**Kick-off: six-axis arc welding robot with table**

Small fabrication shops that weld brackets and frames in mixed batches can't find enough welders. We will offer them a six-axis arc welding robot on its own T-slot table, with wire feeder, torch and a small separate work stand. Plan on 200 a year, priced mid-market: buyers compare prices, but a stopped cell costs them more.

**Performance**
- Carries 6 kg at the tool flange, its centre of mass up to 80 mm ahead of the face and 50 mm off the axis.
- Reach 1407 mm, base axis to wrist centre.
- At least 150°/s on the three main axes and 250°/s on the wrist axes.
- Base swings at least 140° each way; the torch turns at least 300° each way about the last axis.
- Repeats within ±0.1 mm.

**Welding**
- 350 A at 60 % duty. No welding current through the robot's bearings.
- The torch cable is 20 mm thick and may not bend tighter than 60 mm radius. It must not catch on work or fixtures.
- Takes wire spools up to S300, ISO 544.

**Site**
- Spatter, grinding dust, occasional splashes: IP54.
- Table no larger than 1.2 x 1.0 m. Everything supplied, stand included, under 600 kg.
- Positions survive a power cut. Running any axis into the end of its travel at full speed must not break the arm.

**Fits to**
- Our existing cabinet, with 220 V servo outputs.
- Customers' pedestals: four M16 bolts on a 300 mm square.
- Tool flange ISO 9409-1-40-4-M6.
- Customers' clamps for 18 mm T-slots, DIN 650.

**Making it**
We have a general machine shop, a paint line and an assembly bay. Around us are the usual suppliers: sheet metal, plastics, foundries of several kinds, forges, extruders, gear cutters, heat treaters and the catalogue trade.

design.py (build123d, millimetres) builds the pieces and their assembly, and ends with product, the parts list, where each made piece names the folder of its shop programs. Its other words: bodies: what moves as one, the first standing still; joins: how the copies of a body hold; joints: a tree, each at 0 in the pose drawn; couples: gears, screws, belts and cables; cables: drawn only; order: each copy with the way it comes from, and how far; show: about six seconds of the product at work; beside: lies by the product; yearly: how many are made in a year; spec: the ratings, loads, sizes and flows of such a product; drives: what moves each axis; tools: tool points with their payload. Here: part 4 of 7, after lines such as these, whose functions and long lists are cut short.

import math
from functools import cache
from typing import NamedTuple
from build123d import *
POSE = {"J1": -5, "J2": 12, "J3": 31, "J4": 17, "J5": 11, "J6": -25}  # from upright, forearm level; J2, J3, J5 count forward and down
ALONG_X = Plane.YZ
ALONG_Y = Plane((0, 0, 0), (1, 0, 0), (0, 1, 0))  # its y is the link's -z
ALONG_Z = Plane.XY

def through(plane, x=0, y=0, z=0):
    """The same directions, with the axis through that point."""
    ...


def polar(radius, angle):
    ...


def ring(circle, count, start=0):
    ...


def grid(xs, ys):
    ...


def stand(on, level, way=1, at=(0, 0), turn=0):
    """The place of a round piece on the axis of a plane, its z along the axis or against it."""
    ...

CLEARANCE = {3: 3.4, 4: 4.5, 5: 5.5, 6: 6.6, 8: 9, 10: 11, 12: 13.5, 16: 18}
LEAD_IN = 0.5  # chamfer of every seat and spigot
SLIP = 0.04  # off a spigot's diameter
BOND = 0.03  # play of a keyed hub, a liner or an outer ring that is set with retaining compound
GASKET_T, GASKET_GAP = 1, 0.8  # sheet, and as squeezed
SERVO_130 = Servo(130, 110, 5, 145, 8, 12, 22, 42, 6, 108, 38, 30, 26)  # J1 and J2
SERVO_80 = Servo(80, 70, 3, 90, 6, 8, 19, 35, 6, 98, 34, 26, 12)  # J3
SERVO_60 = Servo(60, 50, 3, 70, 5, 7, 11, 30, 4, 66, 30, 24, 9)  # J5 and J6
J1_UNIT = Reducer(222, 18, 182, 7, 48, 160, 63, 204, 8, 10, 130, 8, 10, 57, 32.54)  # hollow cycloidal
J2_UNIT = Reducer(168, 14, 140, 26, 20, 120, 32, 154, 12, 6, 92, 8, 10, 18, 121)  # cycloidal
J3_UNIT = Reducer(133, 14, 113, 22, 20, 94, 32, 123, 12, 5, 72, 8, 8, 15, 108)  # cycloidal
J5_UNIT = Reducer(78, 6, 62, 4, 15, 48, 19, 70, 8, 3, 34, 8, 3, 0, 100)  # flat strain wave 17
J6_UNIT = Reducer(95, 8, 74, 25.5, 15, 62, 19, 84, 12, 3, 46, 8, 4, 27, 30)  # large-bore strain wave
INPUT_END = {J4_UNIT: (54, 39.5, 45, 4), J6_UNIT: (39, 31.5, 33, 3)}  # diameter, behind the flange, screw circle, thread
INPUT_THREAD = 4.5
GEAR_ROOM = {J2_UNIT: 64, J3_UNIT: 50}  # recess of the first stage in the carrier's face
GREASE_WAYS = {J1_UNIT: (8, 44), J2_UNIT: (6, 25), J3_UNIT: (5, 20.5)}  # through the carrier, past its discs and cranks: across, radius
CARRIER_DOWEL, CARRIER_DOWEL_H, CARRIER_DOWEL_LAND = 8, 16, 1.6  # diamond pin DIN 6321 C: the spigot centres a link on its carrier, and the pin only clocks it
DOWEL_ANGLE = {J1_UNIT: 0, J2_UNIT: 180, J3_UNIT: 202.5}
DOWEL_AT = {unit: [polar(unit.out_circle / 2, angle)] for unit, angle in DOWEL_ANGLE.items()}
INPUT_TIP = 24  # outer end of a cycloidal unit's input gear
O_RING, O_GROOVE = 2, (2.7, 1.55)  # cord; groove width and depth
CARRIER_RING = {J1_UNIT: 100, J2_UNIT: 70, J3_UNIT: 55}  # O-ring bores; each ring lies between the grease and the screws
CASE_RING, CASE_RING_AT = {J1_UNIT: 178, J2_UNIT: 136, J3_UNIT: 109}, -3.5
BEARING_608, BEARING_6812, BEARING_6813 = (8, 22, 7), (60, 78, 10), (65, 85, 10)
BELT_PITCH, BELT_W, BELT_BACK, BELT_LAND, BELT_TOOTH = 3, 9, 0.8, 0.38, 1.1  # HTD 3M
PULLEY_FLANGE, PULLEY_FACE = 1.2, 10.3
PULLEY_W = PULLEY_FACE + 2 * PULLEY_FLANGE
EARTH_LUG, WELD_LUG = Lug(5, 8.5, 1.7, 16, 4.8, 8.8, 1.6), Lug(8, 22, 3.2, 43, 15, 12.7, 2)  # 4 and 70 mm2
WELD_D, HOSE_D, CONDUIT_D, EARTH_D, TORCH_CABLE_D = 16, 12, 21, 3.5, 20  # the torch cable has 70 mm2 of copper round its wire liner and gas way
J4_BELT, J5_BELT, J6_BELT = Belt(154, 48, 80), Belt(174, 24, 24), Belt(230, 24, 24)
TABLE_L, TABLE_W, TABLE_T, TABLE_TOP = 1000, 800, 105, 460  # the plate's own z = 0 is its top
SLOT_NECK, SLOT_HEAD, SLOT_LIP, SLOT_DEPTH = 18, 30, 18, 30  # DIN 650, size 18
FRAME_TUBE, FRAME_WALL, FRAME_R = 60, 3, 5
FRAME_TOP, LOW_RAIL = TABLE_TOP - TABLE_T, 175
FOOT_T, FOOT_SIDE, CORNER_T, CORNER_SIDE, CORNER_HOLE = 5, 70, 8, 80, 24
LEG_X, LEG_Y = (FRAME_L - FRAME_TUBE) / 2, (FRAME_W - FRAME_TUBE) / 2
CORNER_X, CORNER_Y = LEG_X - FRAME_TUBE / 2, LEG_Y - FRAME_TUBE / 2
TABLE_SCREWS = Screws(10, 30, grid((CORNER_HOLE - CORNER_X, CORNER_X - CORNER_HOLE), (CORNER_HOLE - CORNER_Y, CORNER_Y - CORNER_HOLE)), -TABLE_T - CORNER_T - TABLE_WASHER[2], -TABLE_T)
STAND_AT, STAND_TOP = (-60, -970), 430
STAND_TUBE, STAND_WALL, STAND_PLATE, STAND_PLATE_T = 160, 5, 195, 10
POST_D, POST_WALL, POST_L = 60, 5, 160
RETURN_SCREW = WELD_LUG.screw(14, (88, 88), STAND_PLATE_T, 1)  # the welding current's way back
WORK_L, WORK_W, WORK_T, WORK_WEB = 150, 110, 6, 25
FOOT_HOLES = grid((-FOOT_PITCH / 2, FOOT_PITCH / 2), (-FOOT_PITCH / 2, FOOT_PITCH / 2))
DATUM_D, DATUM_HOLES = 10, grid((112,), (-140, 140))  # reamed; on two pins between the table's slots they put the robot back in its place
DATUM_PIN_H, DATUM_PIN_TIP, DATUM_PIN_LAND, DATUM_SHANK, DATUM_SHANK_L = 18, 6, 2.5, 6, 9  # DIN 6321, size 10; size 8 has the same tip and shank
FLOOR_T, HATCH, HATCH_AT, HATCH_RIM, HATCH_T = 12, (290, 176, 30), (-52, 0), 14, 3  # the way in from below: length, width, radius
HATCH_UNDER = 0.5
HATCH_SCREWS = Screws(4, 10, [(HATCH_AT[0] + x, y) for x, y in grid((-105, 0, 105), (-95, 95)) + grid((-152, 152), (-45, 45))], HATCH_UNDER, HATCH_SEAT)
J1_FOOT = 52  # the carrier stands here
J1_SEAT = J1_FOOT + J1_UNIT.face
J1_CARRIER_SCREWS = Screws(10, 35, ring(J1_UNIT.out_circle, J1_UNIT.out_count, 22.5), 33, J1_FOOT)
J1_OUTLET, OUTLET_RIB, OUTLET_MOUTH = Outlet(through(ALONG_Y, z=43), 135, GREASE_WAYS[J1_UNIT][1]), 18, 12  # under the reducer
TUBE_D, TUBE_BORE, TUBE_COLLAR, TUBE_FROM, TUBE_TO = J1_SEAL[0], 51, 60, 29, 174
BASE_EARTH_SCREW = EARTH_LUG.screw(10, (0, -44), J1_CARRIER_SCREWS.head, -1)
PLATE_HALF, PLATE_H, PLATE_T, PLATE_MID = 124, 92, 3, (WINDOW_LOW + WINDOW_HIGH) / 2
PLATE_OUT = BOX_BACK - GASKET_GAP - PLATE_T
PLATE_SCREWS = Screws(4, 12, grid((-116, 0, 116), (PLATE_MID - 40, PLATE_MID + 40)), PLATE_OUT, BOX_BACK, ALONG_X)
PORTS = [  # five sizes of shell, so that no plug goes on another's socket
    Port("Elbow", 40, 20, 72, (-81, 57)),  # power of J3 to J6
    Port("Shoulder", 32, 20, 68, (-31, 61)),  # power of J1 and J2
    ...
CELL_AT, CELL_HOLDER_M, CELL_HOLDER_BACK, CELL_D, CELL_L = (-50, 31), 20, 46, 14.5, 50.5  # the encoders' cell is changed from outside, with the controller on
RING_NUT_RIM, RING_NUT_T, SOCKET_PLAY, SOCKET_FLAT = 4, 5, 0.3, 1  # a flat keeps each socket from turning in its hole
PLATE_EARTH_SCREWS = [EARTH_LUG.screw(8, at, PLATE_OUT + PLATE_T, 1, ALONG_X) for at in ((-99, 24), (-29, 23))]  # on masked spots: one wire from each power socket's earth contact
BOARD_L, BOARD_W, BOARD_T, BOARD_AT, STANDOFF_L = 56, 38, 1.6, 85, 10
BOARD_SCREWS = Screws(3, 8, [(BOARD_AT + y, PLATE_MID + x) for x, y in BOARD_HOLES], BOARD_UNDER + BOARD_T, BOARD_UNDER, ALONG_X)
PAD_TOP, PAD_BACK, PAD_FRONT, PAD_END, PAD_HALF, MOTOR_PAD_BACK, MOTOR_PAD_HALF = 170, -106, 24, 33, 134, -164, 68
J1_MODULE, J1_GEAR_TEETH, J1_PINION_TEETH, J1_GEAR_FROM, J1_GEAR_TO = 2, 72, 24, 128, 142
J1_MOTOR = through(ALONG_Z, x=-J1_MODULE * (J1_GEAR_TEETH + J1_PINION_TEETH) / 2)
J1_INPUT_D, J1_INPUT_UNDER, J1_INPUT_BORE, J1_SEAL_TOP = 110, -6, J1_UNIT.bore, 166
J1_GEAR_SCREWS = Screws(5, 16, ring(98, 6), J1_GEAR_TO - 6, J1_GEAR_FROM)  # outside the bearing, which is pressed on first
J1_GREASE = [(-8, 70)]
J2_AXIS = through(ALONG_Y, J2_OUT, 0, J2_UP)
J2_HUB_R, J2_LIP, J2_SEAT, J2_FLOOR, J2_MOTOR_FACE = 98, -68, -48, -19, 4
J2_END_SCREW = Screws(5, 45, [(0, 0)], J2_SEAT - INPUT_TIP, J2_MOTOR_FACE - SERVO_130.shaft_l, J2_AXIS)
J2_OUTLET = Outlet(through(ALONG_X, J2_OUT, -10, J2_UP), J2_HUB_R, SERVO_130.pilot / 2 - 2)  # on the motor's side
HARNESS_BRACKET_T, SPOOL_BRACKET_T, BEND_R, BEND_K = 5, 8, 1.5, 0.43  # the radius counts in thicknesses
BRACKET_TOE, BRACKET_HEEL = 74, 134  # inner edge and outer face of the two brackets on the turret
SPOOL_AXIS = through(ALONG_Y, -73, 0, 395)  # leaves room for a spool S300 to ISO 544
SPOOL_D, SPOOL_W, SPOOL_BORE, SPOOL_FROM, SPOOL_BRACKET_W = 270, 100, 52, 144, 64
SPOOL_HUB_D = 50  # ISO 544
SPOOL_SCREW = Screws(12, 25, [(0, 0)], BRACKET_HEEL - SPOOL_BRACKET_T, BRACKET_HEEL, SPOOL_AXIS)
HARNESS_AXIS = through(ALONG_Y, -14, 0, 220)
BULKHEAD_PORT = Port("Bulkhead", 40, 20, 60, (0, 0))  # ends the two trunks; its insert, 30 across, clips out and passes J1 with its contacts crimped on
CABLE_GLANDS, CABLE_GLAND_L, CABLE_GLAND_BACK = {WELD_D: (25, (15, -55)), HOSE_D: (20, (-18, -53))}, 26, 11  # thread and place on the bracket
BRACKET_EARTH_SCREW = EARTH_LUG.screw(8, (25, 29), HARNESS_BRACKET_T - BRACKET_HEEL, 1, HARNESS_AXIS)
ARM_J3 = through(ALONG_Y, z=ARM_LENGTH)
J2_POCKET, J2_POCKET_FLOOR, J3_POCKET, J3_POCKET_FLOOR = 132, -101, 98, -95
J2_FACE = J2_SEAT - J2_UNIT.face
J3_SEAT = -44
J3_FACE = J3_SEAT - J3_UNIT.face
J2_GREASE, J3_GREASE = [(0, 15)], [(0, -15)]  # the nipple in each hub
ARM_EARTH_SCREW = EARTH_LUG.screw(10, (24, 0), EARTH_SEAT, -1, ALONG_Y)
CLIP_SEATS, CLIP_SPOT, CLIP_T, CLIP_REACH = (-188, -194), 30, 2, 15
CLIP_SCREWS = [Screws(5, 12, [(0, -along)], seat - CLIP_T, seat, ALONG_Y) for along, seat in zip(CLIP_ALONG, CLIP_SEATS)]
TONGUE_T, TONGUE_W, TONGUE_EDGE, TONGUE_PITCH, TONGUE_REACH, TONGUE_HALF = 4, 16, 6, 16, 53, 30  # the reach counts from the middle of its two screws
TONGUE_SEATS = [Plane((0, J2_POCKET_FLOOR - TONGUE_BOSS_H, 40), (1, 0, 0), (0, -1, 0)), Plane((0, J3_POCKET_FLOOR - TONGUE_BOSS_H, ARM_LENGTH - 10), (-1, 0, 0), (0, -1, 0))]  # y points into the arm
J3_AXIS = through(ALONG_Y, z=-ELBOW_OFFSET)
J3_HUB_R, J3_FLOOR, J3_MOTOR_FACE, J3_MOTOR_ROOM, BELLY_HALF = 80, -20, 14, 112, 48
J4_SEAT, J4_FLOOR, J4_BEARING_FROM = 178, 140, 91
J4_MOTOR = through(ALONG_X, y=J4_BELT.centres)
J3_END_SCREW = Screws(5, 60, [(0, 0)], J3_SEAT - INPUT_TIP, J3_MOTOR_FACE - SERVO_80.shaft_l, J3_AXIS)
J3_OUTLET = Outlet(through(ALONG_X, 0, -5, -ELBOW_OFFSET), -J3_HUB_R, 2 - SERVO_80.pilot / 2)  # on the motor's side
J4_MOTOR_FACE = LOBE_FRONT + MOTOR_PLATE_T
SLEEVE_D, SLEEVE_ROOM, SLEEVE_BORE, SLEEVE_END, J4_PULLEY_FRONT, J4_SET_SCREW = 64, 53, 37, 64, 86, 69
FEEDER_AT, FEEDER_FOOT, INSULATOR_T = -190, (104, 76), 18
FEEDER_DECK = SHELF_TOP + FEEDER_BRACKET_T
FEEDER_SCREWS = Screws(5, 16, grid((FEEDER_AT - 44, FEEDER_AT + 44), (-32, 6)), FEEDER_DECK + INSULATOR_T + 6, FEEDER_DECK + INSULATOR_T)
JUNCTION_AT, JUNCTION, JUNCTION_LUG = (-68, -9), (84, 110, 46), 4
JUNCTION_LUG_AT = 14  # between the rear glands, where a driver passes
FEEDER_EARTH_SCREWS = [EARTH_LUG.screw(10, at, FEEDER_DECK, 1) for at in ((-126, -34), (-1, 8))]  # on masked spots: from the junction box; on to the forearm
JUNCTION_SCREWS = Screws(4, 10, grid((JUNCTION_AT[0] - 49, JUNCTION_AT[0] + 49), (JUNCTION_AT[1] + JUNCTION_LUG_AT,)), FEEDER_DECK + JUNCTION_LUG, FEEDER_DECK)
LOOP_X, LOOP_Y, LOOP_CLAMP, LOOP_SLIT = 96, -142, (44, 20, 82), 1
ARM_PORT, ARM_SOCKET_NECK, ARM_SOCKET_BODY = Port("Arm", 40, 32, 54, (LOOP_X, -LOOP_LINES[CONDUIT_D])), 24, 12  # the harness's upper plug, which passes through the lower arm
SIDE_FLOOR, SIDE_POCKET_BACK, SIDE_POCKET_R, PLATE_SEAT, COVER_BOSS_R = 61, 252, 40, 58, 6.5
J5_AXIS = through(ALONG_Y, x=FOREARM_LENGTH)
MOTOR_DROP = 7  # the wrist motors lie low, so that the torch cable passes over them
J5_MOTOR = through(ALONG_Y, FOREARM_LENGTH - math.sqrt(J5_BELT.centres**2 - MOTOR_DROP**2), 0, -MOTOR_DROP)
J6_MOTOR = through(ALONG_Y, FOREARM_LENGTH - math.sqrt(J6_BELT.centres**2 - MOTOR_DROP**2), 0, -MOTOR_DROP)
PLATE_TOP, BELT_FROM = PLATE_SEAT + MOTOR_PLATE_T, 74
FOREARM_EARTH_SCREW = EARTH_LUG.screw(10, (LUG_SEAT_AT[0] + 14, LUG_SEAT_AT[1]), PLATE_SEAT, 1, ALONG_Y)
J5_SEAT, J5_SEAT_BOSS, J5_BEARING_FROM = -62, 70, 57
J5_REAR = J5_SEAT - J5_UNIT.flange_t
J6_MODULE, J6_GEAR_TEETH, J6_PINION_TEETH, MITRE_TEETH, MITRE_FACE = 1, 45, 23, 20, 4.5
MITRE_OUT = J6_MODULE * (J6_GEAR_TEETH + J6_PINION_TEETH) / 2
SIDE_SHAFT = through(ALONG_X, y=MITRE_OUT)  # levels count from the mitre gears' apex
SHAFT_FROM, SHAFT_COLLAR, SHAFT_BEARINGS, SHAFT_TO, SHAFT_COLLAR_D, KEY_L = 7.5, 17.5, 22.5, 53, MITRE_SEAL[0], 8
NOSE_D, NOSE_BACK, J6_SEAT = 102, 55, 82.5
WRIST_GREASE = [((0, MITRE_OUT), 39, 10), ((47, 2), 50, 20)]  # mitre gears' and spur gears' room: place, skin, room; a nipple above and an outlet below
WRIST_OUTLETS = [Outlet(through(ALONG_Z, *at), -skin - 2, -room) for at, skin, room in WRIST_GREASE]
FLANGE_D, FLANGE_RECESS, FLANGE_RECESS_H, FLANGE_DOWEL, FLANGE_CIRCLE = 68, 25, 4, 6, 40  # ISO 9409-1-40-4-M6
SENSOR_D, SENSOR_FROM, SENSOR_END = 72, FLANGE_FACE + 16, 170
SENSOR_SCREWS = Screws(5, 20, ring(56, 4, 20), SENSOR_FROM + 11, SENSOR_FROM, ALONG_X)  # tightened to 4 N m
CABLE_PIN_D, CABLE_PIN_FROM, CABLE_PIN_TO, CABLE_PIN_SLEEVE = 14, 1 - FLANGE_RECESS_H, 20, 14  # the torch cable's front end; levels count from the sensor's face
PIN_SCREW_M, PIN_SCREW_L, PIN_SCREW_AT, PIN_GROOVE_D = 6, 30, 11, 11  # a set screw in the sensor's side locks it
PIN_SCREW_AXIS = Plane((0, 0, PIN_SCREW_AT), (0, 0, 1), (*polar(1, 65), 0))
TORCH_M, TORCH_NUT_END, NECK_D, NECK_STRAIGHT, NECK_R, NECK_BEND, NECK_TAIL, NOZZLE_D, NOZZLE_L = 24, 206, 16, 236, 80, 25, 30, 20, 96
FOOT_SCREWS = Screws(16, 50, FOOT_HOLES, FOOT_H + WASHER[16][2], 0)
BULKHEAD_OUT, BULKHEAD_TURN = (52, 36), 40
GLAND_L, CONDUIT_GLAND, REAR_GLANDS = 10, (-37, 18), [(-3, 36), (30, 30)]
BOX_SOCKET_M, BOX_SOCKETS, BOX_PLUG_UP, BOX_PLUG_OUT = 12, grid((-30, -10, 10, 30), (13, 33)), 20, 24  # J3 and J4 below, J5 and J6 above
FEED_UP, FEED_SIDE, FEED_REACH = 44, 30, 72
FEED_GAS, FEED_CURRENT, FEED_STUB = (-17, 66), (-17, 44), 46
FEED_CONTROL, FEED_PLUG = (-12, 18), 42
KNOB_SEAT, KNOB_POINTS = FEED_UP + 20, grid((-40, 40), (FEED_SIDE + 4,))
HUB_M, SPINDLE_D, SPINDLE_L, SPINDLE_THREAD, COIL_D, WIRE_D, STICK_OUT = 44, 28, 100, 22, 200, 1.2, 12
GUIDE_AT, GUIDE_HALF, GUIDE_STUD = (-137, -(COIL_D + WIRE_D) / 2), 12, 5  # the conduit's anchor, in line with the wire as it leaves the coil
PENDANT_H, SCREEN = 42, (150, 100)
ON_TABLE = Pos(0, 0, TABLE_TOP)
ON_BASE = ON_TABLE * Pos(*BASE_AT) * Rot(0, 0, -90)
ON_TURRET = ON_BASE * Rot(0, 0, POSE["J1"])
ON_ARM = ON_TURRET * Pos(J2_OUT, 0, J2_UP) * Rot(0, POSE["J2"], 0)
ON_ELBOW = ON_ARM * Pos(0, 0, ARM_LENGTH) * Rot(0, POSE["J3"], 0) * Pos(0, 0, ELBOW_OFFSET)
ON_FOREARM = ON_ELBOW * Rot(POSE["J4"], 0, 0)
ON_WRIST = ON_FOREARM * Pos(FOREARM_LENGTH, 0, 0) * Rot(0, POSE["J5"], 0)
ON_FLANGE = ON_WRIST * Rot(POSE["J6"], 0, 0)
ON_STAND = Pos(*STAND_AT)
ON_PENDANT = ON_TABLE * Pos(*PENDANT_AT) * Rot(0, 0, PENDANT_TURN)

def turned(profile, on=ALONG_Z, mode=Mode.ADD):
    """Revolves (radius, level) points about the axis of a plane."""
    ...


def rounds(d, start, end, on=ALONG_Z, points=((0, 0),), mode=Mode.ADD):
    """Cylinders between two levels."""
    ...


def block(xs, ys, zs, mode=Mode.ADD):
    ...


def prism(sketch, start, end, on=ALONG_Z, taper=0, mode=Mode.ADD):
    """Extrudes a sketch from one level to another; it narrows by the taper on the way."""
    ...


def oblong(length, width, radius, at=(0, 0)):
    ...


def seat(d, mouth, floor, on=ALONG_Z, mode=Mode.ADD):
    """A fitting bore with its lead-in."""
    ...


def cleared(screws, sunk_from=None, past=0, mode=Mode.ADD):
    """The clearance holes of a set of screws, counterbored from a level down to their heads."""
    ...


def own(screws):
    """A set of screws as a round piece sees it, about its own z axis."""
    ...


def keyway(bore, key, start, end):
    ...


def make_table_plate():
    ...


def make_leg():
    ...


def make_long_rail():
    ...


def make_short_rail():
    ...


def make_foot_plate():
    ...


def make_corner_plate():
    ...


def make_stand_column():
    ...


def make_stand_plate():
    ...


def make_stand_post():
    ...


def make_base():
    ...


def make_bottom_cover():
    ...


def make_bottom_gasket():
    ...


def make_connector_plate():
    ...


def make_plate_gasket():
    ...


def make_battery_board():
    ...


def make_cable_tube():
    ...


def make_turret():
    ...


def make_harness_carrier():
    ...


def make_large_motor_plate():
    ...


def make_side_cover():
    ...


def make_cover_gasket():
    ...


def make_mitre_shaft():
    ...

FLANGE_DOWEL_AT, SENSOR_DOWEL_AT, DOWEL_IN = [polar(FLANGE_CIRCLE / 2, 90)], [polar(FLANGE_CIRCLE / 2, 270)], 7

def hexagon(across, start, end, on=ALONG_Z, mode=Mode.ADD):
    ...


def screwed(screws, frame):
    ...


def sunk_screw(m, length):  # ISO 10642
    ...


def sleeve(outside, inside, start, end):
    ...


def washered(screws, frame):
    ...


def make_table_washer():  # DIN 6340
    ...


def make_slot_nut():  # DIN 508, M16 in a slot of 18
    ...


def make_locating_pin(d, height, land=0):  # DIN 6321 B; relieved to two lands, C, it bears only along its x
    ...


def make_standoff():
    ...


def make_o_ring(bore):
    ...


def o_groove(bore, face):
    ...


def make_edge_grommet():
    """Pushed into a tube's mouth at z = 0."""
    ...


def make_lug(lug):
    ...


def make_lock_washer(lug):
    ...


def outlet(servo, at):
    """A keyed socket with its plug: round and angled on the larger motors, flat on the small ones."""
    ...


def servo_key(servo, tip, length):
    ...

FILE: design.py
@cache
def make_encoder(servo):
    with BuildPart() as encoder:
        rounds(0.8 * servo.frame, -servo.length, servo.encoder_l - servo.length)
        fillet(encoder.edges().sort_by(Axis.Z)[0], 0.08 * servo.frame)
        outlet(servo, servo.outlets[1])
        rounds(0.55 * servo.frame, 4 - servo.length, servo.encoder_l - servo.length, mode=Mode.SUBTRACT)
    return encoder.part


def input_d(unit):
    """Where the input passes through the unit."""
    return {J1_UNIT: 68, J2_UNIT: 36, J3_UNIT: 32, J5_UNIT: 16}.get(unit, unit.bore + 6)


def output_back(unit):
    """A cycloidal unit's carrier runs right through its case; a strain wave unit's output stands on the flexspline."""
    return 3 - unit.back if unit in CARRIER_RING else 2.3


@cache
def make_case(unit):
    body_r, flange_r, inner = (unit.body - SLIP * (2 if unit.body > 180 else 1)) / 2, unit.flange / 2, unit.output / 2 + 0.1
    outside = [(body_r - 0.8, -unit.back), (body_r, 0.8 - unit.back), (body_r, 0), (flange_r, 0), (flange_r, unit.flange_t), (body_r, unit.flange_t), (body_r, unit.nose - 0.8), (body_r - 0.8, unit.nose)]
    inside = [(inner, unit.nose), (inner, -unit.back)] if unit in CARRIER_RING else [(inner, unit.nose), (inner, 2), (input_d(unit) / 2 + 0.1, 2), (input_d(unit) / 2 + 0.1, -unit.back)]
    with BuildPart() as case:
        turned(outside + inside)
        rounds(CLEARANCE[unit.m], 0, unit.flange_t, points=ring(unit.circle, unit.count, case_start(unit)), mode=Mode.SUBTRACT)
        if unit in CASE_RING:
            add(sleeve(unit.body, unit.body - 2 * O_GROOVE[1], CASE_RING_AT - O_GROOVE[0] / 2, CASE_RING_AT + O_GROOVE[0] / 2), mode=Mode.SUBTRACT)
    return case.part


def case_start(unit):
    return 22.5 if unit.count == 8 else 0


def output_points(unit):
    return ring(unit.out_circle, unit.out_count, 22.5 if unit in (J1_UNIT, J2_UNIT, J6_UNIT) else 0)


def output_thread(unit):
    return 1.5 * unit.out_m if unit in INPUT_END else 2.2 * unit.out_m + (3 if unit.out_m < 4 else 0)


@cache
def make_output(unit):
    r, back = (unit.output - SLIP) / 2, output_back(unit)
    with BuildPart() as output:
        turned([(0, back), (r, back), (r, unit.face - LEAD_IN), (r - LEAD_IN, unit.face), (0, unit.face)])
        rounds(unit.out_m, unit.face - output_thread(unit), unit.face, points=output_points(unit), mode=Mode.SUBTRACT)
        rounds(input_d(unit) + 0.2, back, {J1_UNIT: 22.3, J2_UNIT: 0, J3_UNIT: 0}.get(unit, unit.face - 4), mode=Mode.SUBTRACT)
        if unit.bore:
            rounds(unit.bore, back, unit.face, mode=Mode.SUBTRACT)
        if unit in CARRIER_RING:
            o_groove(CARRIER_RING[unit], unit.face)
            rounds(GREASE_WAYS[unit][0], back, unit.face, points=ring(2 * GREASE_WAYS[unit][1], 2, 90), mode=Mode.SUBTRACT)
            rounds(DATUM_SHANK, unit.face - DATUM_SHANK_L - 1, unit.face, points=[(x, -y) for x, y in DOWEL_AT[unit]], mode=Mode.SUBTRACT)
        if unit in GEAR_ROOM:  # the first stage: two spur gears on the crankshafts, their teeth undrawn
            room, gear = GEAR_ROOM[unit], (GEAR_ROOM[unit] - unit.bore) / 2 - 1
            rounds(room, unit.face - 16, unit.face, mode=Mode.SUBTRACT)
            rounds(gear, unit.face - 16, INPUT_TIP, points=ring(unit.bore + gear + 0.2, 2))
    return output.part


@cache
def make_input(unit):
    r = input_d(unit) / 2
    with BuildPart() as shaft:
        if unit == J1_UNIT:  # the centre pinion, with a flange for the centre gear
            top, bore = J1_SEAT - J1_GEAR_FROM, J1_INPUT_BORE / 2
            turned([(bore, 22), (r, 22), (r, J1_INPUT_UNDER), (J1_INPUT_D / 2, J1_INPUT_UNDER), (J1_INPUT_D / 2, top), (bore + 4, top), (bore + 4, top + 4), (bore, top + 4)])
            rounds(J1_GEAR_SCREWS.m, top, J1_INPUT_UNDER, points=J1_GEAR_SCREWS.points, mode=Mode.SUBTRACT)
        elif unit in GEAR_ROOM:  # keyed onto the motor's shaft
            servo, end = (SERVO_130, J2_END_SCREW) if unit == J2_UNIT else (SERVO_80, J3_END_SCREW)
            floor, tip = INPUT_TIP - abs(end.face - end.head), unit.bore / 2 - 0.4
            mouth = floor - servo.shaft_l + 8
            turned([(servo.shaft / 2 + 0.01, mouth), (r, mouth), (r, -0.3), (tip, -0.3), (tip, INPUT_TIP), (2.75, INPUT_TIP), (2.75, floor), (servo.shaft / 2 + 0.01, floor)])
            keyway(servo.shaft, servo.key, mouth, floor)
        elif unit in INPUT_END:
            d, back, circle, m = INPUT_END[unit]
            turned([(unit.bore / 2, -back), ((d - SLIP) / 2, -back), ((d - SLIP) / 2, -unit.back - 0.4), (r, -unit.back - 0.4), (r, unit.face - 4.3), (unit.bore / 2, unit.face - 4.3)])
            rounds(m, -back, INPUT_THREAD - back, points=ring(circle, 6), mode=Mode.SUBTRACT)
        else:  # a keyed stub for the pulley
            tip = J5_REAR + BELT_FROM + PULLEY_W
            turned([(0, -tip), (SERVO_60.shaft / 2, -tip), (SERVO_60.shaft / 2, -J5_REAR - BELT_FROM), (r, -J5_REAR - BELT_FROM), (r, unit.face - 4.3), (0, unit.face - 4.3)])
            servo_key(SERVO_60, -J5_REAR - BELT_FROM, 10)
    return shaft.part


@cache
def make_pulley(teeth, bore, key=0, hub=0, flanges=2):
    """A driven pulley has no outer flange, so that its belt slides on. The hub is toward the motor; without a key it is on the far side, with two set screws."""
    r = teeth * BELT_PITCH / (2 * math.pi) - BELT_LAND
    with BuildSketch() as toothed_rim:
        half = lambda width: math.degrees(width / 2 / r)
        Polygon(*[polar(r - depth, 360 * k / teeth + way * half(width)) for k in range(teeth) for depth, way, width in ((0, -1, 2.2), (1.3, -1, 1.4), (1.3, 1, 1.4), (0, 1, 2.2))], align=None)
    with BuildPart() as pulley:
        prism(toothed_rim.sketch, PULLEY_FLANGE, PULLEY_W - PULLEY_FLANGE * (flanges - 1))
        for start in (0, PULLEY_W - PULLEY_FLANGE)[:flanges]:
            rounds(2 * r + 4, start, start + PULLEY_FLANGE)
        if hub:
            rounds(1.55 * bore, -hub, 0)
        if key:
            keyway(bore, key, -hub, PULLEY_W)
        else:
            rounds(bore + 12, PULLEY_W, J4_PULLEY_FRONT - SLEEVE_END)
            for on in (ALONG_X, ALONG_Y):
                rounds(4, 0, bore, through(on, z=J4_PULLEY_FRONT - J4_SET_SCREW), mode=Mode.SUBTRACT)
        Hole((bore + BOND * bool(key)) / 2)
    return pulley.part


def make_belt(belt):
    """Round the motor's pulley at the origin and the driven one on +x."""
    (r1, r2), centres, a = belt.radii, belt.centres, belt.slant
    run = centres * math.cos(a)

    def along(s, h):
        if s < run:
            return (r1 + h) * math.sin(a) + s * math.cos(a), (r1 + h) * math.cos(a) - s * math.sin(a)
        if (s := s - run) < r2 * (math.pi - 2 * a):
            return centres + (r2 + h) * math.sin(a + s / r2), (r2 + h) * math.cos(a + s / r2)
        if (s := s - r2 * (math.pi - 2 * a)) < run:
            return centres + (r2 + h) * math.sin(a) - s * math.cos(a), -(r2 + h) * math.cos(a) - s * math.sin(a)
        return (r1 + h) * math.sin(a - (s - run) / r1), -(r1 + h) * math.cos(a - (s - run) / r1)

    tooth = ((-0.95, 0), (-0.5, BELT_TOOTH), (0.5, BELT_TOOTH), (0.95, 0))
    top1, top2 = along(0, BELT_BACK), along(run, BELT_BACK)
    with BuildPart() as loop:
        with BuildLine() as back:
            Line(top1, top2)
            ThreePointArc(top2, (centres + r2 + BELT_BACK, 0), (top2[0], -top2[1]))
            Line((top2[0], -top2[1]), (top1[0], -top1[1]))
            ThreePointArc((top1[0], -top1[1]), (-r1 - BELT_BACK, 0), top1)
        inside = Wire.make_polygon([along((k + 0.5) * BELT_PITCH + u, -BELT_LAND - depth) for k in range(belt.teeth) for u, depth in tooth])
        extrude(Pos(0, 0, -BELT_W / 2) * Face(back.wire(), [inside]), BELT_W, dir=(0, 0, 1))
    return loop.part


@cache
def make_mitre_gear():
    """Straight bevel teeth at 45 degrees; the cone's apex is the origin."""
    r, c = J6_MODULE * MITRE_TEETH / 2, math.sqrt(0.5)
    toe = 1 - MITRE_FACE * c / r
    flank = [(-1.5, 0.9), (-0.5, 0.84), (0, 0.72), (0.5, 0.53), (1, 0.28)]  # height over the pitch cone, half thickness
    heel = [Vector(r + h * c, way * w, r - h * c) for way in (1, -1) for h, w in flank[::way]]
    tooth = Solid.make_loft([Wire.make_polygon([p * k for p in heel]) for k in (toe, 1)], ruled=True)
    root = (r - 1.25 * c, r + 1.25 * c)
    with BuildPart() as gear:
        turned([(0, SHAFT_FROM), (root[0] * toe - 0.4, SHAFT_FROM), (root[0] * toe - 0.1, root[1] * toe - 0.1), (root[0] + 0.1, root[1] + 0.1), (8, 12.2), (8, SHAFT_COLLAR), (0, SHAFT_COLLAR)])
        with PolarLocations(0, MITRE_TEETH):
            add(tooth)
        Hole(BEARING_608[0] / 2)
        keyway(BEARING_608[0], 2, 0, SHAFT_COLLAR)
    return gear.part


# ---------------------------------------------------------------- Bought: connectors, welding equipment, pendant
def make_socket(port):
    r = port.m / 2
    with BuildPart() as socket:
        turned([(0, -port.back), (r - 3, -port.back), (r - 3, -12), (r, -12), (r, 0), (r + RING_NUT_RIM, 0), (r + RING_NUT_RIM, 3), (r - 1, 3), (r - 1, 18), (r - 4, 18), (r - 4, 6), (0, 6)])
        block((-r, r), (-r, SOCKET_FLAT - r), (-12, 0), Mode.SUBTRACT)
        rounds(port.m - 3, 1 - port.back, -14)  # the gland nut that grips its lines
        if port.name != "Gas":
            block((r - 5.5, r - 3.5), (-1, 1), (6, 18))  # keys the plug
    return socket.part


def make_arm_socket():
    """It ends the junction box's short conduit, and its neck lies in the loop clamp."""
    r, neck = ARM_PORT.m / 2, ARM_SOCKET_NECK / 2
    with BuildPart() as socket:
        turned([(0, -ARM_PORT.back), (neck, -ARM_PORT.back), (neck, -ARM_SOCKET_BODY), (r, 4 - ARM_SOCKET_BODY), (r, 3), (r - 1, 3), (r - 1, 18), (r - 4, 18), (r - 4, 6), (0, 6)])
        block((r - 5.5, r - 3.5), (-1, 1), (6, 18))  # keys the plug
    return socket.part


def ring_nut(m):
    """Round, so that it clears the base's window at whatever turn it tightens."""
    with BuildPart() as nut:
        rounds(m + 2 * RING_NUT_RIM, 0, RING_NUT_T)
        Hole(m / 2)
        with PolarLocations(m / 2 + RING_NUT_RIM, 4):
            Box(3, 4, 3 * RING_NUT_T, mode=Mode.SUBTRACT)
    return nut.part


@cache
def lock_nut(m, across, height):
    with BuildPart() as nut:
        hexagon(across, 0, height)
        Hole(m / 2)
    return nut.part


def make_plug(port):
    r, end = port.m / 2, port.plug_l
    with BuildPart() as plug:
        turned([(r - 1, 6), (r + 3, 6), (r + 3, 24), (r, 26), (r, end - 16), (r + 1.5, end - 15), (r + 1.5, end - 8), (max(r - 4, 7), end), (0, end), (0, 18), (r - 1, 18)])
        rounds(port.m - 12, 7, 18)
    return plug.part


def make_cell_holder():
    r, bore = CELL_HOLDER_M / 2, CELL_D / 2 + 0.25
    with BuildPart() as holder:
        turned([(0, -CELL_HOLDER_BACK), (r - 1, -CELL_HOLDER_BACK), (r - 1, -12), (r, -12), (r, 0), (r + 3, 0), (r + 3, 3), (r - 1, 3), (r - 1, 9), (bore, 9), (bore, 3 - CELL_HOLDER_BACK), (0, 3 - CELL_HOLDER_BACK)])
    return holder.part


def make_cell():  # ER14505
    with BuildPart() as cell:
        turned([(0, 0), (CELL_D / 2, 0), (CELL_D / 2, CELL_L - 1.2), (2.5, CELL_L - 1.2), (2.5, CELL_L), (0, CELL_L)])
    return cell.part


def make_cell_cap():
    """Its sprung contact presses on the cell."""
    r, top = CELL_HOLDER_M / 2 - 1, 3 - CELL_HOLDER_BACK + CELL_L
    with BuildPart() as cap:
        turned([(r, 3), (r + 3, 3), (r + 3, 13), (0, 13), (0, top), (3, top), (3, 10), (r, 10)])
    return cap.part


def make_bulkhead_connector():
    """The angled plug at the foot of the arm's harness."""
    r, end = BULKHEAD_PORT.m / 2, BULKHEAD_PORT.plug_l
    with BuildPart() as hood:
        turned([(0, 4), (33, 4), (33, 12), (27, 16), (27, 34), (33, 38), (33, end - 6), (29, end), (20, end), (18, end - 6), (0, end - 6)])
        turned([(0, 0), (17, 0), (17, BULKHEAD_OUT[0] - 6), (14, BULKHEAD_OUT[0]), (0, BULKHEAD_OUT[0])], through(ALONG_X, z=BULKHEAD_OUT[1]))
        add(sleeve(2 * r - 2, 2 * r - 12, 4, 18), mode=Mode.SUBTRACT)
        rounds(2 * r - 2, 4, 7, mode=Mode.SUBTRACT)
    return hood.part


def make_junction_box():
    """Wired on the bench: the tail of the Arm socket ends in the crimped sockets on its left."""
    length, width, height = JUNCTION
    with BuildPart() as box:
        prism(oblong(length, width, 4), 0, height)
        fillet(box.faces().sort_by(Axis.Z)[-1].edges(), 3)
        prism(oblong(length + 26, 16, 4, (0, JUNCTION_LUG_AT)), 0, JUNCTION_LUG)
        rounds(CONDUIT_D + 9, length / 2, length / 2 + GLAND_L, ALONG_X, [CONDUIT_GLAND])
        rounds(15, -length / 2, -length / 2 - GLAND_L, ALONG_X, REAR_GLANDS)
        for d, reach in ((15, 3), (BOX_SOCKET_M, 11)):
            rounds(d, width / 2, width / 2 + reach, ALONG_Y, [(x, -z) for x, z in BOX_SOCKETS])
        rounds(CLEARANCE[4], 0, JUNCTION_LUG, points=[(x - JUNCTION_AT[0], y - JUNCTION_AT[1]) for x, y in JUNCTION_SCREWS.points], mode=Mode.SUBTRACT)
        block((3 - length / 2, length / 2 - 3), (3 - width / 2, width / 2 - 3), (3, height - 3), Mode.SUBTRACT)
    return box.part


@cache
def make_angled_plug():
    """It screws onto a socket along z, and its lead leaves along +x."""
    r = BOX_SOCKET_M / 2
    with BuildPart() as plug:
        turned([(r, 3), (r + 1.5, 3), (r + 1.5, 13), (r + 0.5, 14), (r + 0.5, BOX_PLUG_UP + 7), (0, BOX_PLUG_UP + 7), (0, 11), (r, 11)])
        rounds(11, 0, BOX_PLUG_OUT, through(ALONG_X, z=BOX_PLUG_UP))
    return plug.part


def make_wire_feeder():
    """Its origin is the middle of its foot."""
    middle = through(ALONG_Y, z=FEED_UP)
    with BuildPart() as feeder:
        prism(oblong(*FEEDER_FOOT, 4), 0, 6)
        block((-34, 34), (-38, FEED_SIDE - 10), (6, FEED_UP))
        turned([(0, -69), (24, -69), (26, -66), (54, -65), (62, -60), (62, -50), (56, -47), (38, -47), (38, -41), (36, -38), (36, FEED_SIDE - 10), (0, FEED_SIDE - 10)], middle)  # disc motor, gearbox
        for end, d in ((-1, 16), (1, 28)):  # wire inlet; torch socket
            block((end * 34, end * 46), (FEED_SIDE - 16, FEED_SIDE + 14), (6, KNOB_SEAT))
            rounds(d, end * 46, end * FEED_REACH, through(ALONG_X, 0, FEED_SIDE, FEED_UP))
        block((-46, 46), (FEED_SIDE - 16, FEED_SIDE - 7), (6, FEED_UP + 36))
        for x, z in grid((-17, 17), (FEED_UP - 15.2, FEED_UP + 15.2)):  # four grooved rolls
            turned([(0, -7), (15, -7), (15, -1), (14.2, 0), (15, 1), (15, 6), (6, 6), (6, 10), (0, 10)], through(ALONG_Y, x, FEED_SIDE, z))
        rounds(8, KNOB_SEAT - 10, KNOB_SEAT, points=KNOB_POINTS, mode=Mode.SUBTRACT)
        rounds(20, 16, FEED_STUB, ALONG_X, [FEED_CURRENT])
        rounds(16, 16, FEED_STUB, ALONG_X, [FEED_GAS])
        rounds(12, 28, FEED_PLUG, ALONG_X, [FEED_CONTROL])
        rounds(CLEARANCE[FEEDER_SCREWS.m], 0, 6, points=[(x - FEEDER_AT, y) for x, y in FEEDER_SCREWS.points], mode=Mode.SUBTRACT)
    return feeder.part


@cache
def make_pressure_knob():
    with BuildPart() as knob:
        turned([(0, -8), (4, -8), (4, 10), (9, 12), (9, 26), (11, 28), (11, 48), (9, 50), (0, 50)])
    return knob.part


def make_spool_spindle():
    x, y = GUIDE_AT
    with BuildPart() as spindle:
        turned([(0, 0), (24, 0), (24, 5), (SPINDLE_D / 2, 5), (SPINDLE_D / 2, SPINDLE_L), (0, SPINDLE_L)])
        with BuildSketch():
            with Locations((x / 2, y / 2)):
                SlotCenterToCenter(math.hypot(x, y), 30, rotation=math.degrees(math.atan2(y, x)))
        extrude(amount=5)
        rounds(SPOOL_SCREW.m, 0, SPINDLE_THREAD, mode=Mode.SUBTRACT)
        rounds(GUIDE_STUD, 0, 5, points=[GUIDE_AT], mode=Mode.SUBTRACT)
    return spindle.part


def make_conduit_anchor():
    """Its steel stud is screwed into the spindle's arm: the feeder pulls against it, and it keeps the live wire off the robot."""
    middle = SPOOL_FROM - BRACKET_HEEL + SPOOL_W / 2
    with BuildPart() as anchor:
        turned([(0, 0), (GUIDE_STUD / 2, 0), (GUIDE_STUD / 2, 5), (14, 5), (8, middle), (0, middle)], through(ALONG_Z, *GUIDE_AT))
        rounds(18, -GUIDE_HALF, GUIDE_HALF, through(ALONG_X, *GUIDE_AT, middle))
    return anchor.part


def make_spool_hub():
    start, r, bore = SPOOL_FROM - BRACKET_HEEL, SPOOL_HUB_D / 2, SPINDLE_D / 2 + 0.1
    end = start + SPOOL_W
    with BuildPart() as hub:
        turned([(bore, 5), (22, 5), (22, 6), (40, 6), (40, start), (r, start), (r, end - 1), (HUB_M / 2, end - 1), (HUB_M / 2, end + 14), (0, end + 14), (0, SPINDLE_L + 0.2), (bore, SPINDLE_L + 0.2)])
    return hub.part


def make_spool():
    with BuildPart() as spool:
        turned([(SPOOL_BORE / 2, 0), (SPOOL_D / 2, 0), (SPOOL_D / 2, 5), (60, 5), (60, SPOOL_W - 5), (SPOOL_D / 2, SPOOL_W - 5), (SPOOL_D / 2, SPOOL_W), (SPOOL_BORE / 2, SPOOL_W)])
    return spool.part


def make_wire_coil():
    return sleeve(COIL_D, 120, 5, SPOOL_W - 5)

def make_shock_sensor():
    r, pilot, length = SENSOR_D / 2, (FLANGE_RECESS - SLIP) / 2, SENSOR_END - SENSOR_FROM
    with BuildPart() as sensor:
        turned([(0, 1 - FLANGE_RECESS_H), (pilot, 1 - FLANGE_RECESS_H), (pilot, 0), (r - 1, 0), (r, 1), (r, length - 12), (r - 3, length - 9), (r - 6, length - 9), (r - 6, length),
                (TORCH_M / 2, length), (TORCH_M / 2, length - 16), (0, length - 16)])
        cleared(own(SENSOR_SCREWS)._replace(head=SENSOR_SCREWS.head - SENSOR_FROM, face=0), length, mode=Mode.SUBTRACT)
        rounds(FLANGE_DOWEL + 0.1, 0, DOWEL_IN, points=SENSOR_DOWEL_AT, mode=Mode.SUBTRACT)
        seat(CABLE_PIN_D, CABLE_PIN_FROM, CABLE_PIN_TO + 0.5, mode=Mode.SUBTRACT)
        turned([(0, CABLE_PIN_FROM), (pilot - 3, CABLE_PIN_FROM), (0, CABLE_PIN_FROM + pilot - 3)], mode=Mode.SUBTRACT)  # funnels the cable's pin
        rounds(PIN_SCREW_M, 0, r, PIN_SCREW_AXIS, mode=Mode.SUBTRACT)
    return sensor.part


def make_cable_pin():
    """Crimped onto the torch cable, and no thicker than it."""
    r, crimp, groove, half = (CABLE_PIN_D - SLIP) / 2, TORCH_CABLE_D / 2, PIN_GROOVE_D / 2, PIN_SCREW_M / 2 + 0.1
    with BuildPart() as pin:
        turned([(0, CABLE_PIN_FROM - CABLE_PIN_SLEEVE), (crimp, CABLE_PIN_FROM - CABLE_PIN_SLEEVE), (crimp, CABLE_PIN_FROM), (r, CABLE_PIN_FROM), (r, PIN_SCREW_AT - half), (groove, PIN_SCREW_AT - half),
                (groove, PIN_SCREW_AT + half), (r, PIN_SCREW_AT + half), (r, CABLE_PIN_TO - 3), (r - 2, CABLE_PIN_TO), (0, CABLE_PIN_TO)])
        Hole(2.5)  # wire liner and gas
    return pin.part


def make_torch_collar():
    with BuildPart() as collar:
        turned([(0, SENSOR_END - 14), (TORCH_M / 2, SENSOR_END - 14), (TORCH_M / 2, SENSOR_END), (18, SENSOR_END), (18, SENSOR_END + 10), (16, SENSOR_END + 12), (16, TORCH_NUT_END - 10), (10, TORCH_NUT_END), (0, TORCH_NUT_END)])
        hexagon(33, SENSOR_END + 12, SENSOR_END + 24)
    return collar.part


NECK_END = Pos(NECK_R, 0, NECK_STRAIGHT) * Rot(0, NECK_BEND, 0) * Pos(-NECK_R, 0, NECK_TAIL)


def make_swan_neck():
    with BuildPart() as neck:
        with BuildLine(Plane.XZ):
            Line((0, TORCH_NUT_END), (0, NECK_STRAIGHT))
            bend = JernArc((0, NECK_STRAIGHT), (0, 1), NECK_R, -NECK_BEND)
            Line(bend @ 1, (NECK_END.position.X, NECK_END.position.Z))
        with BuildSketch(Plane.XY.offset(TORCH_NUT_END)):
            Circle(NECK_D / 2)
        sweep()
    return neck.part


def make_gas_nozzle():
    with BuildPart() as nozzle:
        r = NOZZLE_D / 2
        turned([(0, 0), (r - 1, 0), (r, 2), (r, NOZZLE_L - 20), (r - 2, NOZZLE_L), (r - 3.5, NOZZLE_L), (r - 2, NOZZLE_L - 20), (r - 2, NOZZLE_L - 45), (0, NOZZLE_L - 45)])
    return nozzle.part


def make_contact_tip():
    with BuildPart() as tip:
        turned([(0, NOZZLE_L - 45), (4, NOZZLE_L - 45), (4, NOZZLE_L - 10), (2, NOZZLE_L - 1), (WIRE_D / 2, NOZZLE_L - 1), (WIRE_D / 2, NOZZLE_L + STICK_OUT), (0, NOZZLE_L + STICK_OUT)])
    return tip.part


def make_workpiece():
    """A plate with a web tacked on, ready for a fillet weld."""
    with BuildPart() as work:
        block((-WORK_L / 2, WORK_L / 2), (-WORK_W / 2, WORK_W / 2), (0, WORK_T))
        block((-WORK_L / 2, WORK_L / 2), (-20 - WORK_T, -20), (WORK_T, WORK_T + WORK_WEB))
    return work.part


def make_pendant():
    with BuildPart() as pendant:
        with BuildSketch() as outline:
            Polygon((-130, -85), (120, -85), (140, 40), (130, 115), (60, 115), (35, 85), (-130, 85), align=None)
            fillet(outline.vertices(), 22)
        extrude(amount=PENDANT_H)
        fillet(pendant.edges().filter_by(Plane.XY), 10)
        prism(oblong(*SCREEN, 4), PENDANT_H - 2, PENDANT_H, mode=Mode.SUBTRACT)
        with Locations(*[(x, y, PENDANT_H) for x, y in grid((88, 106), range(-50, 40, 17)) + grid(range(-60, 70, 24), (-63,))]):  # keys
            Box(13, 11, 2)
        rounds(18, -128, -150, through(ALONG_X, z=PENDANT_H / 2))
    return pendant.part


def make_pendant_screen():
    with BuildPart() as screen:
        prism(oblong(*SCREEN, 4), PENDANT_H - 2, PENDANT_H - 0.5)
    return screen.part


def make_stop_button():
    with BuildPart() as button:
        turned([(0, 0), (15, 0), (15, 8), (10, 8), (10, 14), (20, 16), (20, 24), (14, 28), (0, 29)])
    return button.part


# ---------------------------------------------------------------- Places of the drives
J1_UNIT_AT = stand(ALONG_Z, J1_SEAT, -1)
J2_UNIT_AT, J2_CARRIER_AT = stand(J2_AXIS, J2_SEAT, -1), stand(ALONG_Y, J2_SEAT, -1)
J3_UNIT_AT, J3_CARRIER_AT = stand(J3_AXIS, J3_SEAT, -1), stand(ARM_J3, J3_SEAT, -1)
J4_UNIT_AT, J6_UNIT_AT = stand(ALONG_X, J4_SEAT), stand(ALONG_X, J6_SEAT)
ON_X, ON_Y = stand(ALONG_X, 0), stand(ALONG_Y, 0)
MOTOR_1 = ON_TURRET * stand(J1_MOTOR, PAD_TOP, -1, turn=-90)
MOTOR_2 = ON_TURRET * stand(J2_AXIS, J2_MOTOR_FACE, -1, turn=90)
MOTOR_3 = ON_ELBOW * stand(J3_AXIS, J3_MOTOR_FACE, -1, turn=90)
MOTOR_4 = ON_ELBOW * stand(J4_MOTOR, J4_MOTOR_FACE, -1, turn=90)
MOTOR_5 = ON_FOREARM * stand(J5_MOTOR, -PLATE_SEAT, -1, turn=180)
MOTOR_6 = ON_FOREARM * stand(J6_MOTOR, PLATE_SEAT, 1, turn=180)
J1_PINION_AT = ON_TURRET * stand(J1_MOTOR, 0, turn=180 / J1_PINION_TEETH)
J5_TILT, J6_TILT = (math.degrees(math.asin(MOTOR_DROP / belt.centres)) for belt in (J5_BELT, J6_BELT))
BELT_4 = ON_ELBOW * stand(J4_MOTOR, J4_PULLEY_FRONT - PULLEY_W / 2, -1, turn=180)
BELT_5 = ON_FOREARM * stand(J5_MOTOR, -BELT_FROM - PULLEY_W / 2, -1, turn=J5_TILT)
BELT_6 = ON_FOREARM * stand(J6_MOTOR, BELT_FROM + PULLEY_W / 2, 1, turn=-J6_TILT)
(DRIVER_4, DRIVEN_4), (DRIVER_5, DRIVEN_5), (DRIVER_6, DRIVEN_6) = (
    [place * Pos(x, 0, -PULLEY_W / 2) * Rot(0, 0, phase) for x, phase in zip((0, belt.centres), belt.phases)] for place, belt in ((BELT_4, J4_BELT), (BELT_5, J5_BELT), (BELT_6, J6_BELT))
)
CROSS_TURN = J6_BELT.phases[1] - J6_TILT - POSE["J5"]  # each gear's tooth lies in the next one's gap
SIDE_TURN = -CROSS_TURN - 180 / MITRE_TEETH
J6_INPUT_TURN = -(SIDE_TURN + 180 + 180 / J6_PINION_TEETH) * J6_PINION_TEETH / J6_GEAR_TEETH
CROSS_AT, SIDE_AT = ON_WRIST * stand(ALONG_Y, MITRE_OUT, turn=CROSS_TURN), ON_WRIST * stand(SIDE_SHAFT, 0, turn=SIDE_TURN)
J6_INPUT_AT = ON_WRIST * Rot(J6_INPUT_TURN, 0, 0)
SHAFT_BEARING_PLACES = [shaft * Pos(0, 0, SHAFT_BEARINGS + k * BEARING_608[2]) for shaft in (CROSS_AT, SIDE_AT) for k in (0, 1)]  # the last one is flanged
THIN_BEARING_PLACES = [ON_ELBOW * stand(ALONG_X, J4_BEARING_FROM), ON_FOREARM * stand(J5_AXIS, J5_BEARING_FROM)]
NIPPLE_PLACES = [ON_TURRET * Pos(*J1_GREASE[0], PAD_TOP), ON_ARM * stand(ALONG_Y, J2_POCKET_FLOOR, -1, J2_GREASE[0]), ON_ARM * stand(ARM_J3, J3_POCKET_FLOOR, -1, J3_GREASE[0]),
                 *(ON_WRIST * Pos(*at, skin) for at, skin, _ in WRIST_GREASE)]
OUTLET_PLACES = [J1_OUTLET.plug(ON_BASE), J2_OUTLET.plug(ON_TURRET), J3_OUTLET.plug(ON_ELBOW), *(outlet.plug(ON_WRIST) for outlet in WRIST_OUTLETS)]
CARRIER_DOWEL_PLACES = [frame * stand(axis, face, -1, DOWEL_AT[unit][0], 90 - DOWEL_ANGLE[unit]) for frame, axis, face, unit in (
    (ON_BASE, ALONG_Z, J1_FOOT, J1_UNIT), (ON_ARM, ALONG_Y, J2_FACE, J2_UNIT), (ON_ARM, ARM_J3, J3_FACE, J3_UNIT),
)]
O_SUNK = O_GROOVE[1] / 2  # a ring is squeezed between its groove's floor and the mating face
GASKET_SUNK = (GASKET_T - GASKET_GAP) / 2
ON_PLATE = ON_BASE * stand(ALONG_X, PLATE_OUT)
PORT_PLACES = {port: ON_BASE * stand(ALONG_X, PLATE_OUT, -1, port.at) for port in PORTS}
ELBOW_PORT, SHOULDER_PORT, SIGNAL_PORT, WELD_PORT, GAS_PORT = PORTS
CELL_HOLDER_AT = ON_BASE * stand(ALONG_X, PLATE_OUT, -1, CELL_AT)
ON_BOARD = ON_PLATE * Pos(BOARD_AT, PLATE_MID, STANDOFF_L) * Rot(0, 0, 90)
UNDER_PLATE = Pos(0, 0, -PLATE_T - RING_NUT_T)
EARTH_LUG_PLACES = [frame * stand(s.on, s.face, -s.way, s.points[0], turn) for s, frame, turn in (
    (BASE_EARTH_SCREW, ON_BASE, 180), (ARM_EARTH_SCREW, ON_ARM, 90), (BRACKET_EARTH_SCREW, ON_TURRET, 180), (FEEDER_EARTH_SCREWS[0], ON_ELBOW, 90), (FOREARM_EARTH_SCREW, ON_FOREARM, 180),
    (FEEDER_EARTH_SCREWS[1], ON_ELBOW, 90), (PLATE_EARTH_SCREWS[0], ON_BASE, 0), (PLATE_EARTH_SCREWS[1], ON_BASE, 40),
)]
RETURN_LUG_AT = ON_STAND * stand(ALONG_Z, RETURN_SCREW.face, 1, RETURN_SCREW.points[0], 20)
BULKHEAD_SOCKET_AT, UNDER_BRACKET = ON_TURRET * stand(HARNESS_AXIS, -BRACKET_HEEL, -1), Pos(0, 0, -HARNESS_BRACKET_T - RING_NUT_T)
BULKHEAD_AT = BULKHEAD_SOCKET_AT * Rot(0, 0, BULKHEAD_TURN)
GLAND_PLACES = {d: ON_TURRET * stand(HARNESS_AXIS, -BRACKET_HEEL, -1, at) for d, (_, at) in CABLE_GLANDS.items()}
ARM_PORT_AT = ON_ELBOW * stand(ALONG_Y, LOOP_Y - LOOP_CLAMP[1] / 2 - ARM_SOCKET_BODY, -1, ARM_PORT.at)
SPINDLE_AT, SPOOL_AT = (ON_TURRET * stand(SPOOL_AXIS, level) for level in (BRACKET_HEEL, SPOOL_FROM))
JUNCTION_BOX_AT = ON_ELBOW * Pos(*JUNCTION_AT, FEEDER_DECK)
BOX_PLUG_PLACES = [JUNCTION_BOX_AT * stand(ALONG_Y, JUNCTION[1] / 2, 1, (x, -z), 90 if z < JUNCTION[2] / 2 else -90) for x, z in BOX_SOCKETS]  # encoders behind, power in front
ON_FEEDER = ON_ELBOW * Pos(FEEDER_AT, 0, FEEDER_DECK + INSULATOR_T)
ON_TORCH = ON_FLANGE * stand(ALONG_X, 0, turn=-90)
ON_SENSOR = ON_FLANGE * stand(ALONG_X, SENSOR_FROM)
CLIP_PLACES = [ON_ARM * stand(ALONG_Y, level, -1, screws.points[0], 180) for screws, level in zip(CLIP_SCREWS, CLIP_SEATS)]
P_CLIP_PLACES = {d: [ON_ARM * stand(on, TONGUE_T, at=(side * way * TONGUE_HALF, TONGUE_REACH), turn=90 + 90 * side * way) for on, way in zip(TONGUE_SEATS, (1, -1))] for d, side in ((CONDUIT_D, 1), (WELD_D, -1))}
LEG_POINTS, INWARD = grid((-LEG_X, LEG_X), (-LEG_Y, LEG_Y)), (0, -90, 90, 180)
RAIL_LEVELS = (LOW_RAIL, FRAME_TOP - FRAME_TUBE / 2)

if __name__ == "__main__":
    leg, long_rail, short_rail, foot_plate, corner_plate, stand_plate = make_leg(), make_long_rail(), make_short_rail(), make_foot_plate(), make_corner_plate(), make_stand_plate()
    side_cover, cover_gasket, large_motor_plate, mitre_shaft = make_side_cover(), make_cover_gasket(), make_large_motor_plate(), make_mitre_shaft()
    table_washer, harness_carrier = make_table_washer(), make_harness_carrier()
    assembly = Compound(children=[
        ON_TABLE * make_table_plate(),  # Table plate-1
        *[Pos(*p) * Rot(0, 0, turn) * foot_plate for p, turn in zip(LEG_POINTS, INWARD)],  # Foot plate
        *[Pos(*p, (FRAME_TOP + FOOT_T) / 2) * leg for p in LEG_POINTS],  # Leg
        *[Pos(0, y, z) * Rot(0, 90, 0) * long_rail for y in (-LEG_Y, LEG_Y) for z in RAIL_LEVELS],  # Long rail
        *[Pos(x, 0, z) * Rot(90, 0, 0) * short_rail for x in (-LEG_X, LEG_X) for z in RAIL_LEVELS],  # Short rail
        *[Pos(x, y, FRAME_TOP - CORNER_T) * Rot(0, 0, turn) * corner_plate for (x, y), turn in zip(grid((-CORNER_X, CORNER_X), (-CORNER_Y, CORNER_Y)), INWARD)],  # Corner plate
        *screwed(TABLE_SCREWS, ON_TABLE),  # Table screw
        *[place * table_washer for place in TABLE_SCREWS._replace(head=-TABLE_T - CORNER_T).places(ON_TABLE)],  # Table washer
        *[ON_STAND * Pos(0, 0, z) * stand_plate for z in (0, STAND_TOP - STAND_PLATE_T)],  # Stand plate
        ON_STAND * Pos(0, 0, STAND_TOP / 2) * make_stand_column(),  # Stand column-1
        ON_STAND * Pos(0, 0, STAND_TOP) * make_stand_post(),  # Stand post-1
        RETURN_LUG_AT * make_lug(WELD_LUG),  # Return lug-1
        RETURN_LUG_AT * Pos(0, 0, WELD_LUG.thick) * make_lock_washer(WELD_LUG),  # Return washer-1
        *screwed(RETURN_SCREW, ON_STAND),  # Return screw
        ON_STAND * Pos(0, 0, STAND_TOP + POST_L) * make_workpiece(),  # Workpiece-1
        ON_PENDANT * make_pendant(),  # Pendant-1
        ON_PENDANT * make_pendant_screen(),  # Pendant screen-1
        ON_PENDANT * Pos(96, 78, PENDANT_H) * make_stop_button(),  # Stop button-1

        ON_BASE * make_base(),  # Base-1
        ON_BASE * Pos(*DATUM_HOLES[0]) * make_locating_pin(DATUM_D, DATUM_PIN_H),  # Round datum pin-1
        ON_BASE * Pos(*DATUM_HOLES[1]) * make_locating_pin(DATUM_D, DATUM_PIN_H, DATUM_PIN_LAND),  # Diamond datum pin-1
        *[ON_BASE * Pos(*p, -SLOT_LIP) * Rot(0, 0, 90) * make_slot_nut() for p in FOOT_HOLES],  # Slot nut
        *washered(FOOT_SCREWS, ON_BASE),  # Foot washer
        *screwed(FOOT_SCREWS, ON_BASE),  # Foot screw
        ON_BASE * make_cable_tube(),  # Cable tube-1
        *[ON_BASE * stand(ALONG_Z, level, way) * make_edge_grommet() for level, way in ((TUBE_FROM, -1), (TUBE_TO, 1))],  # Tube grommet
        *[place * make_lug(EARTH_LUG) for place in EARTH_LUG_PLACES],  # Earth lug
        *[place * Pos(0, 0, EARTH_LUG.thick) * make_lock_washer(EARTH_LUG) for place in EARTH_LUG_PLACES],  # Earth washer
        *screwed(BASE_EARTH_SCREW, ON_BASE),  # Base earth screw
        ON_PLATE * Pos(0, PLATE_MID) * make_connector_plate(),  # Connector plate-1
        ON_PLATE * Pos(0, PLATE_MID, PLATE_T - GASKET_SUNK) * make_plate_gasket(),  # Plate gasket-1
        *screwed(PLATE_SCREWS, ON_BASE),  # Plate screw
        *[screw for screws in PLATE_EARTH_SCREWS for screw in screwed(screws, ON_BASE)],  # Plate earth screw
        PORT_PLACES[ELBOW_PORT] * make_socket(ELBOW_PORT),  # Elbow socket-1
        PORT_PLACES[ELBOW_PORT] * UNDER_PLATE * ring_nut(ELBOW_PORT.m),  # Elbow socket nut-1
        PORT_PLACES[ELBOW_PORT] * make_plug(ELBOW_PORT),  # Elbow plug-1
        PORT_PLACES[SHOULDER_PORT] * make_socket(SHOULDER_PORT),  # Shoulder socket-1
        PORT_PLACES[SHOULDER_PORT] * UNDER_PLATE * ring_nut(SHOULDER_PORT.m),  # Shoulder socket nut-1
        PORT_PLACES[SHOULDER_PORT] * make_plug(SHOULDER_PORT),  # Shoulder plug-1
        PORT_PLACES[SIGNAL_PORT] * make_socket(SIGNAL_PORT),  # Socket-1
        PORT_PLACES[SIGNAL_PORT] * UNDER_PLATE * ring_nut(SIGNAL_PORT.m),  # Socket nut-1
        PORT_PLACES[SIGNAL_PORT] * make_plug(SIGNAL_PORT),  # Plug-1
        PORT_PLACES[WELD_PORT] * make_socket(WELD_PORT),  # Weld socket-1
        PORT_PLACES[WELD_PORT] * UNDER_PLATE * ring_nut(WELD_PORT.m),  # Weld socket nut-1
        PORT_PLACES[WELD_PORT] * make_plug(WELD_PORT),  # Weld plug-1
        PORT_PLACES[GAS_PORT] * make_socket(GAS_PORT),  # Gas socket-1
        PORT_PLACES[GAS_PORT] * UNDER_PLATE * ring_nut(GAS_PORT.m),  # Gas socket nut-1
        PORT_PLACES[GAS_PORT] * make_plug(GAS_PORT),  # Gas plug-1
        CELL_HOLDER_AT * make_cell_holder(),  # Cell holder-1
        CELL_HOLDER_AT * UNDER_PLATE * ring_nut(CELL_HOLDER_M),  # Cell holder nut-1
        CELL_HOLDER_AT * Pos(0, 0, 3 - CELL_HOLDER_BACK) * make_cell(),  # Cell-1
        CELL_HOLDER_AT * make_cell_cap(),  # Cell cap-1
        *[ON_PLATE * Pos(*p) * make_standoff() for p in BOARD_SCREWS.points],  # Standoff
        ON_BOARD * make_battery_board(),  # Battery board-1
        *screwed(BOARD_SCREWS, ON_BASE),  # Board screw
        ON_BASE * J1_UNIT_AT * make_output(J1_UNIT),  # J1 reducer carrier-1
        ON_BASE * Pos(0, 0, J1_FOOT + O_SUNK) * make_o_ring(CARRIER_RING[J1_UNIT]),  # J1 carrier ring-1
        *screwed(J1_CARRIER_SCREWS, ON_BASE),  # J1 carrier screw
        *[place * make_locating_pin(CARRIER_DOWEL, CARRIER_DOWEL_H, CARRIER_DOWEL_LAND) for place in CARRIER_DOWEL_PLACES],  # Carrier dowel
        ON_BASE * Pos(0, 0, HATCH_UNDER + HATCH_T - GASKET_SUNK) * make_bottom_gasket(),  # Bottom gasket-1
        ON_BASE * Pos(0, 0, HATCH_UNDER) * make_bottom_cover(),  # Bottom cover-1
        *[place * sunk_screw(HATCH_SCREWS.m, HATCH_SCREWS.length) for place in HATCH_SCREWS.places(ON_BASE)],  # Bottom cover screw

        ON_TURRET * make_turret(),  # Turret-1
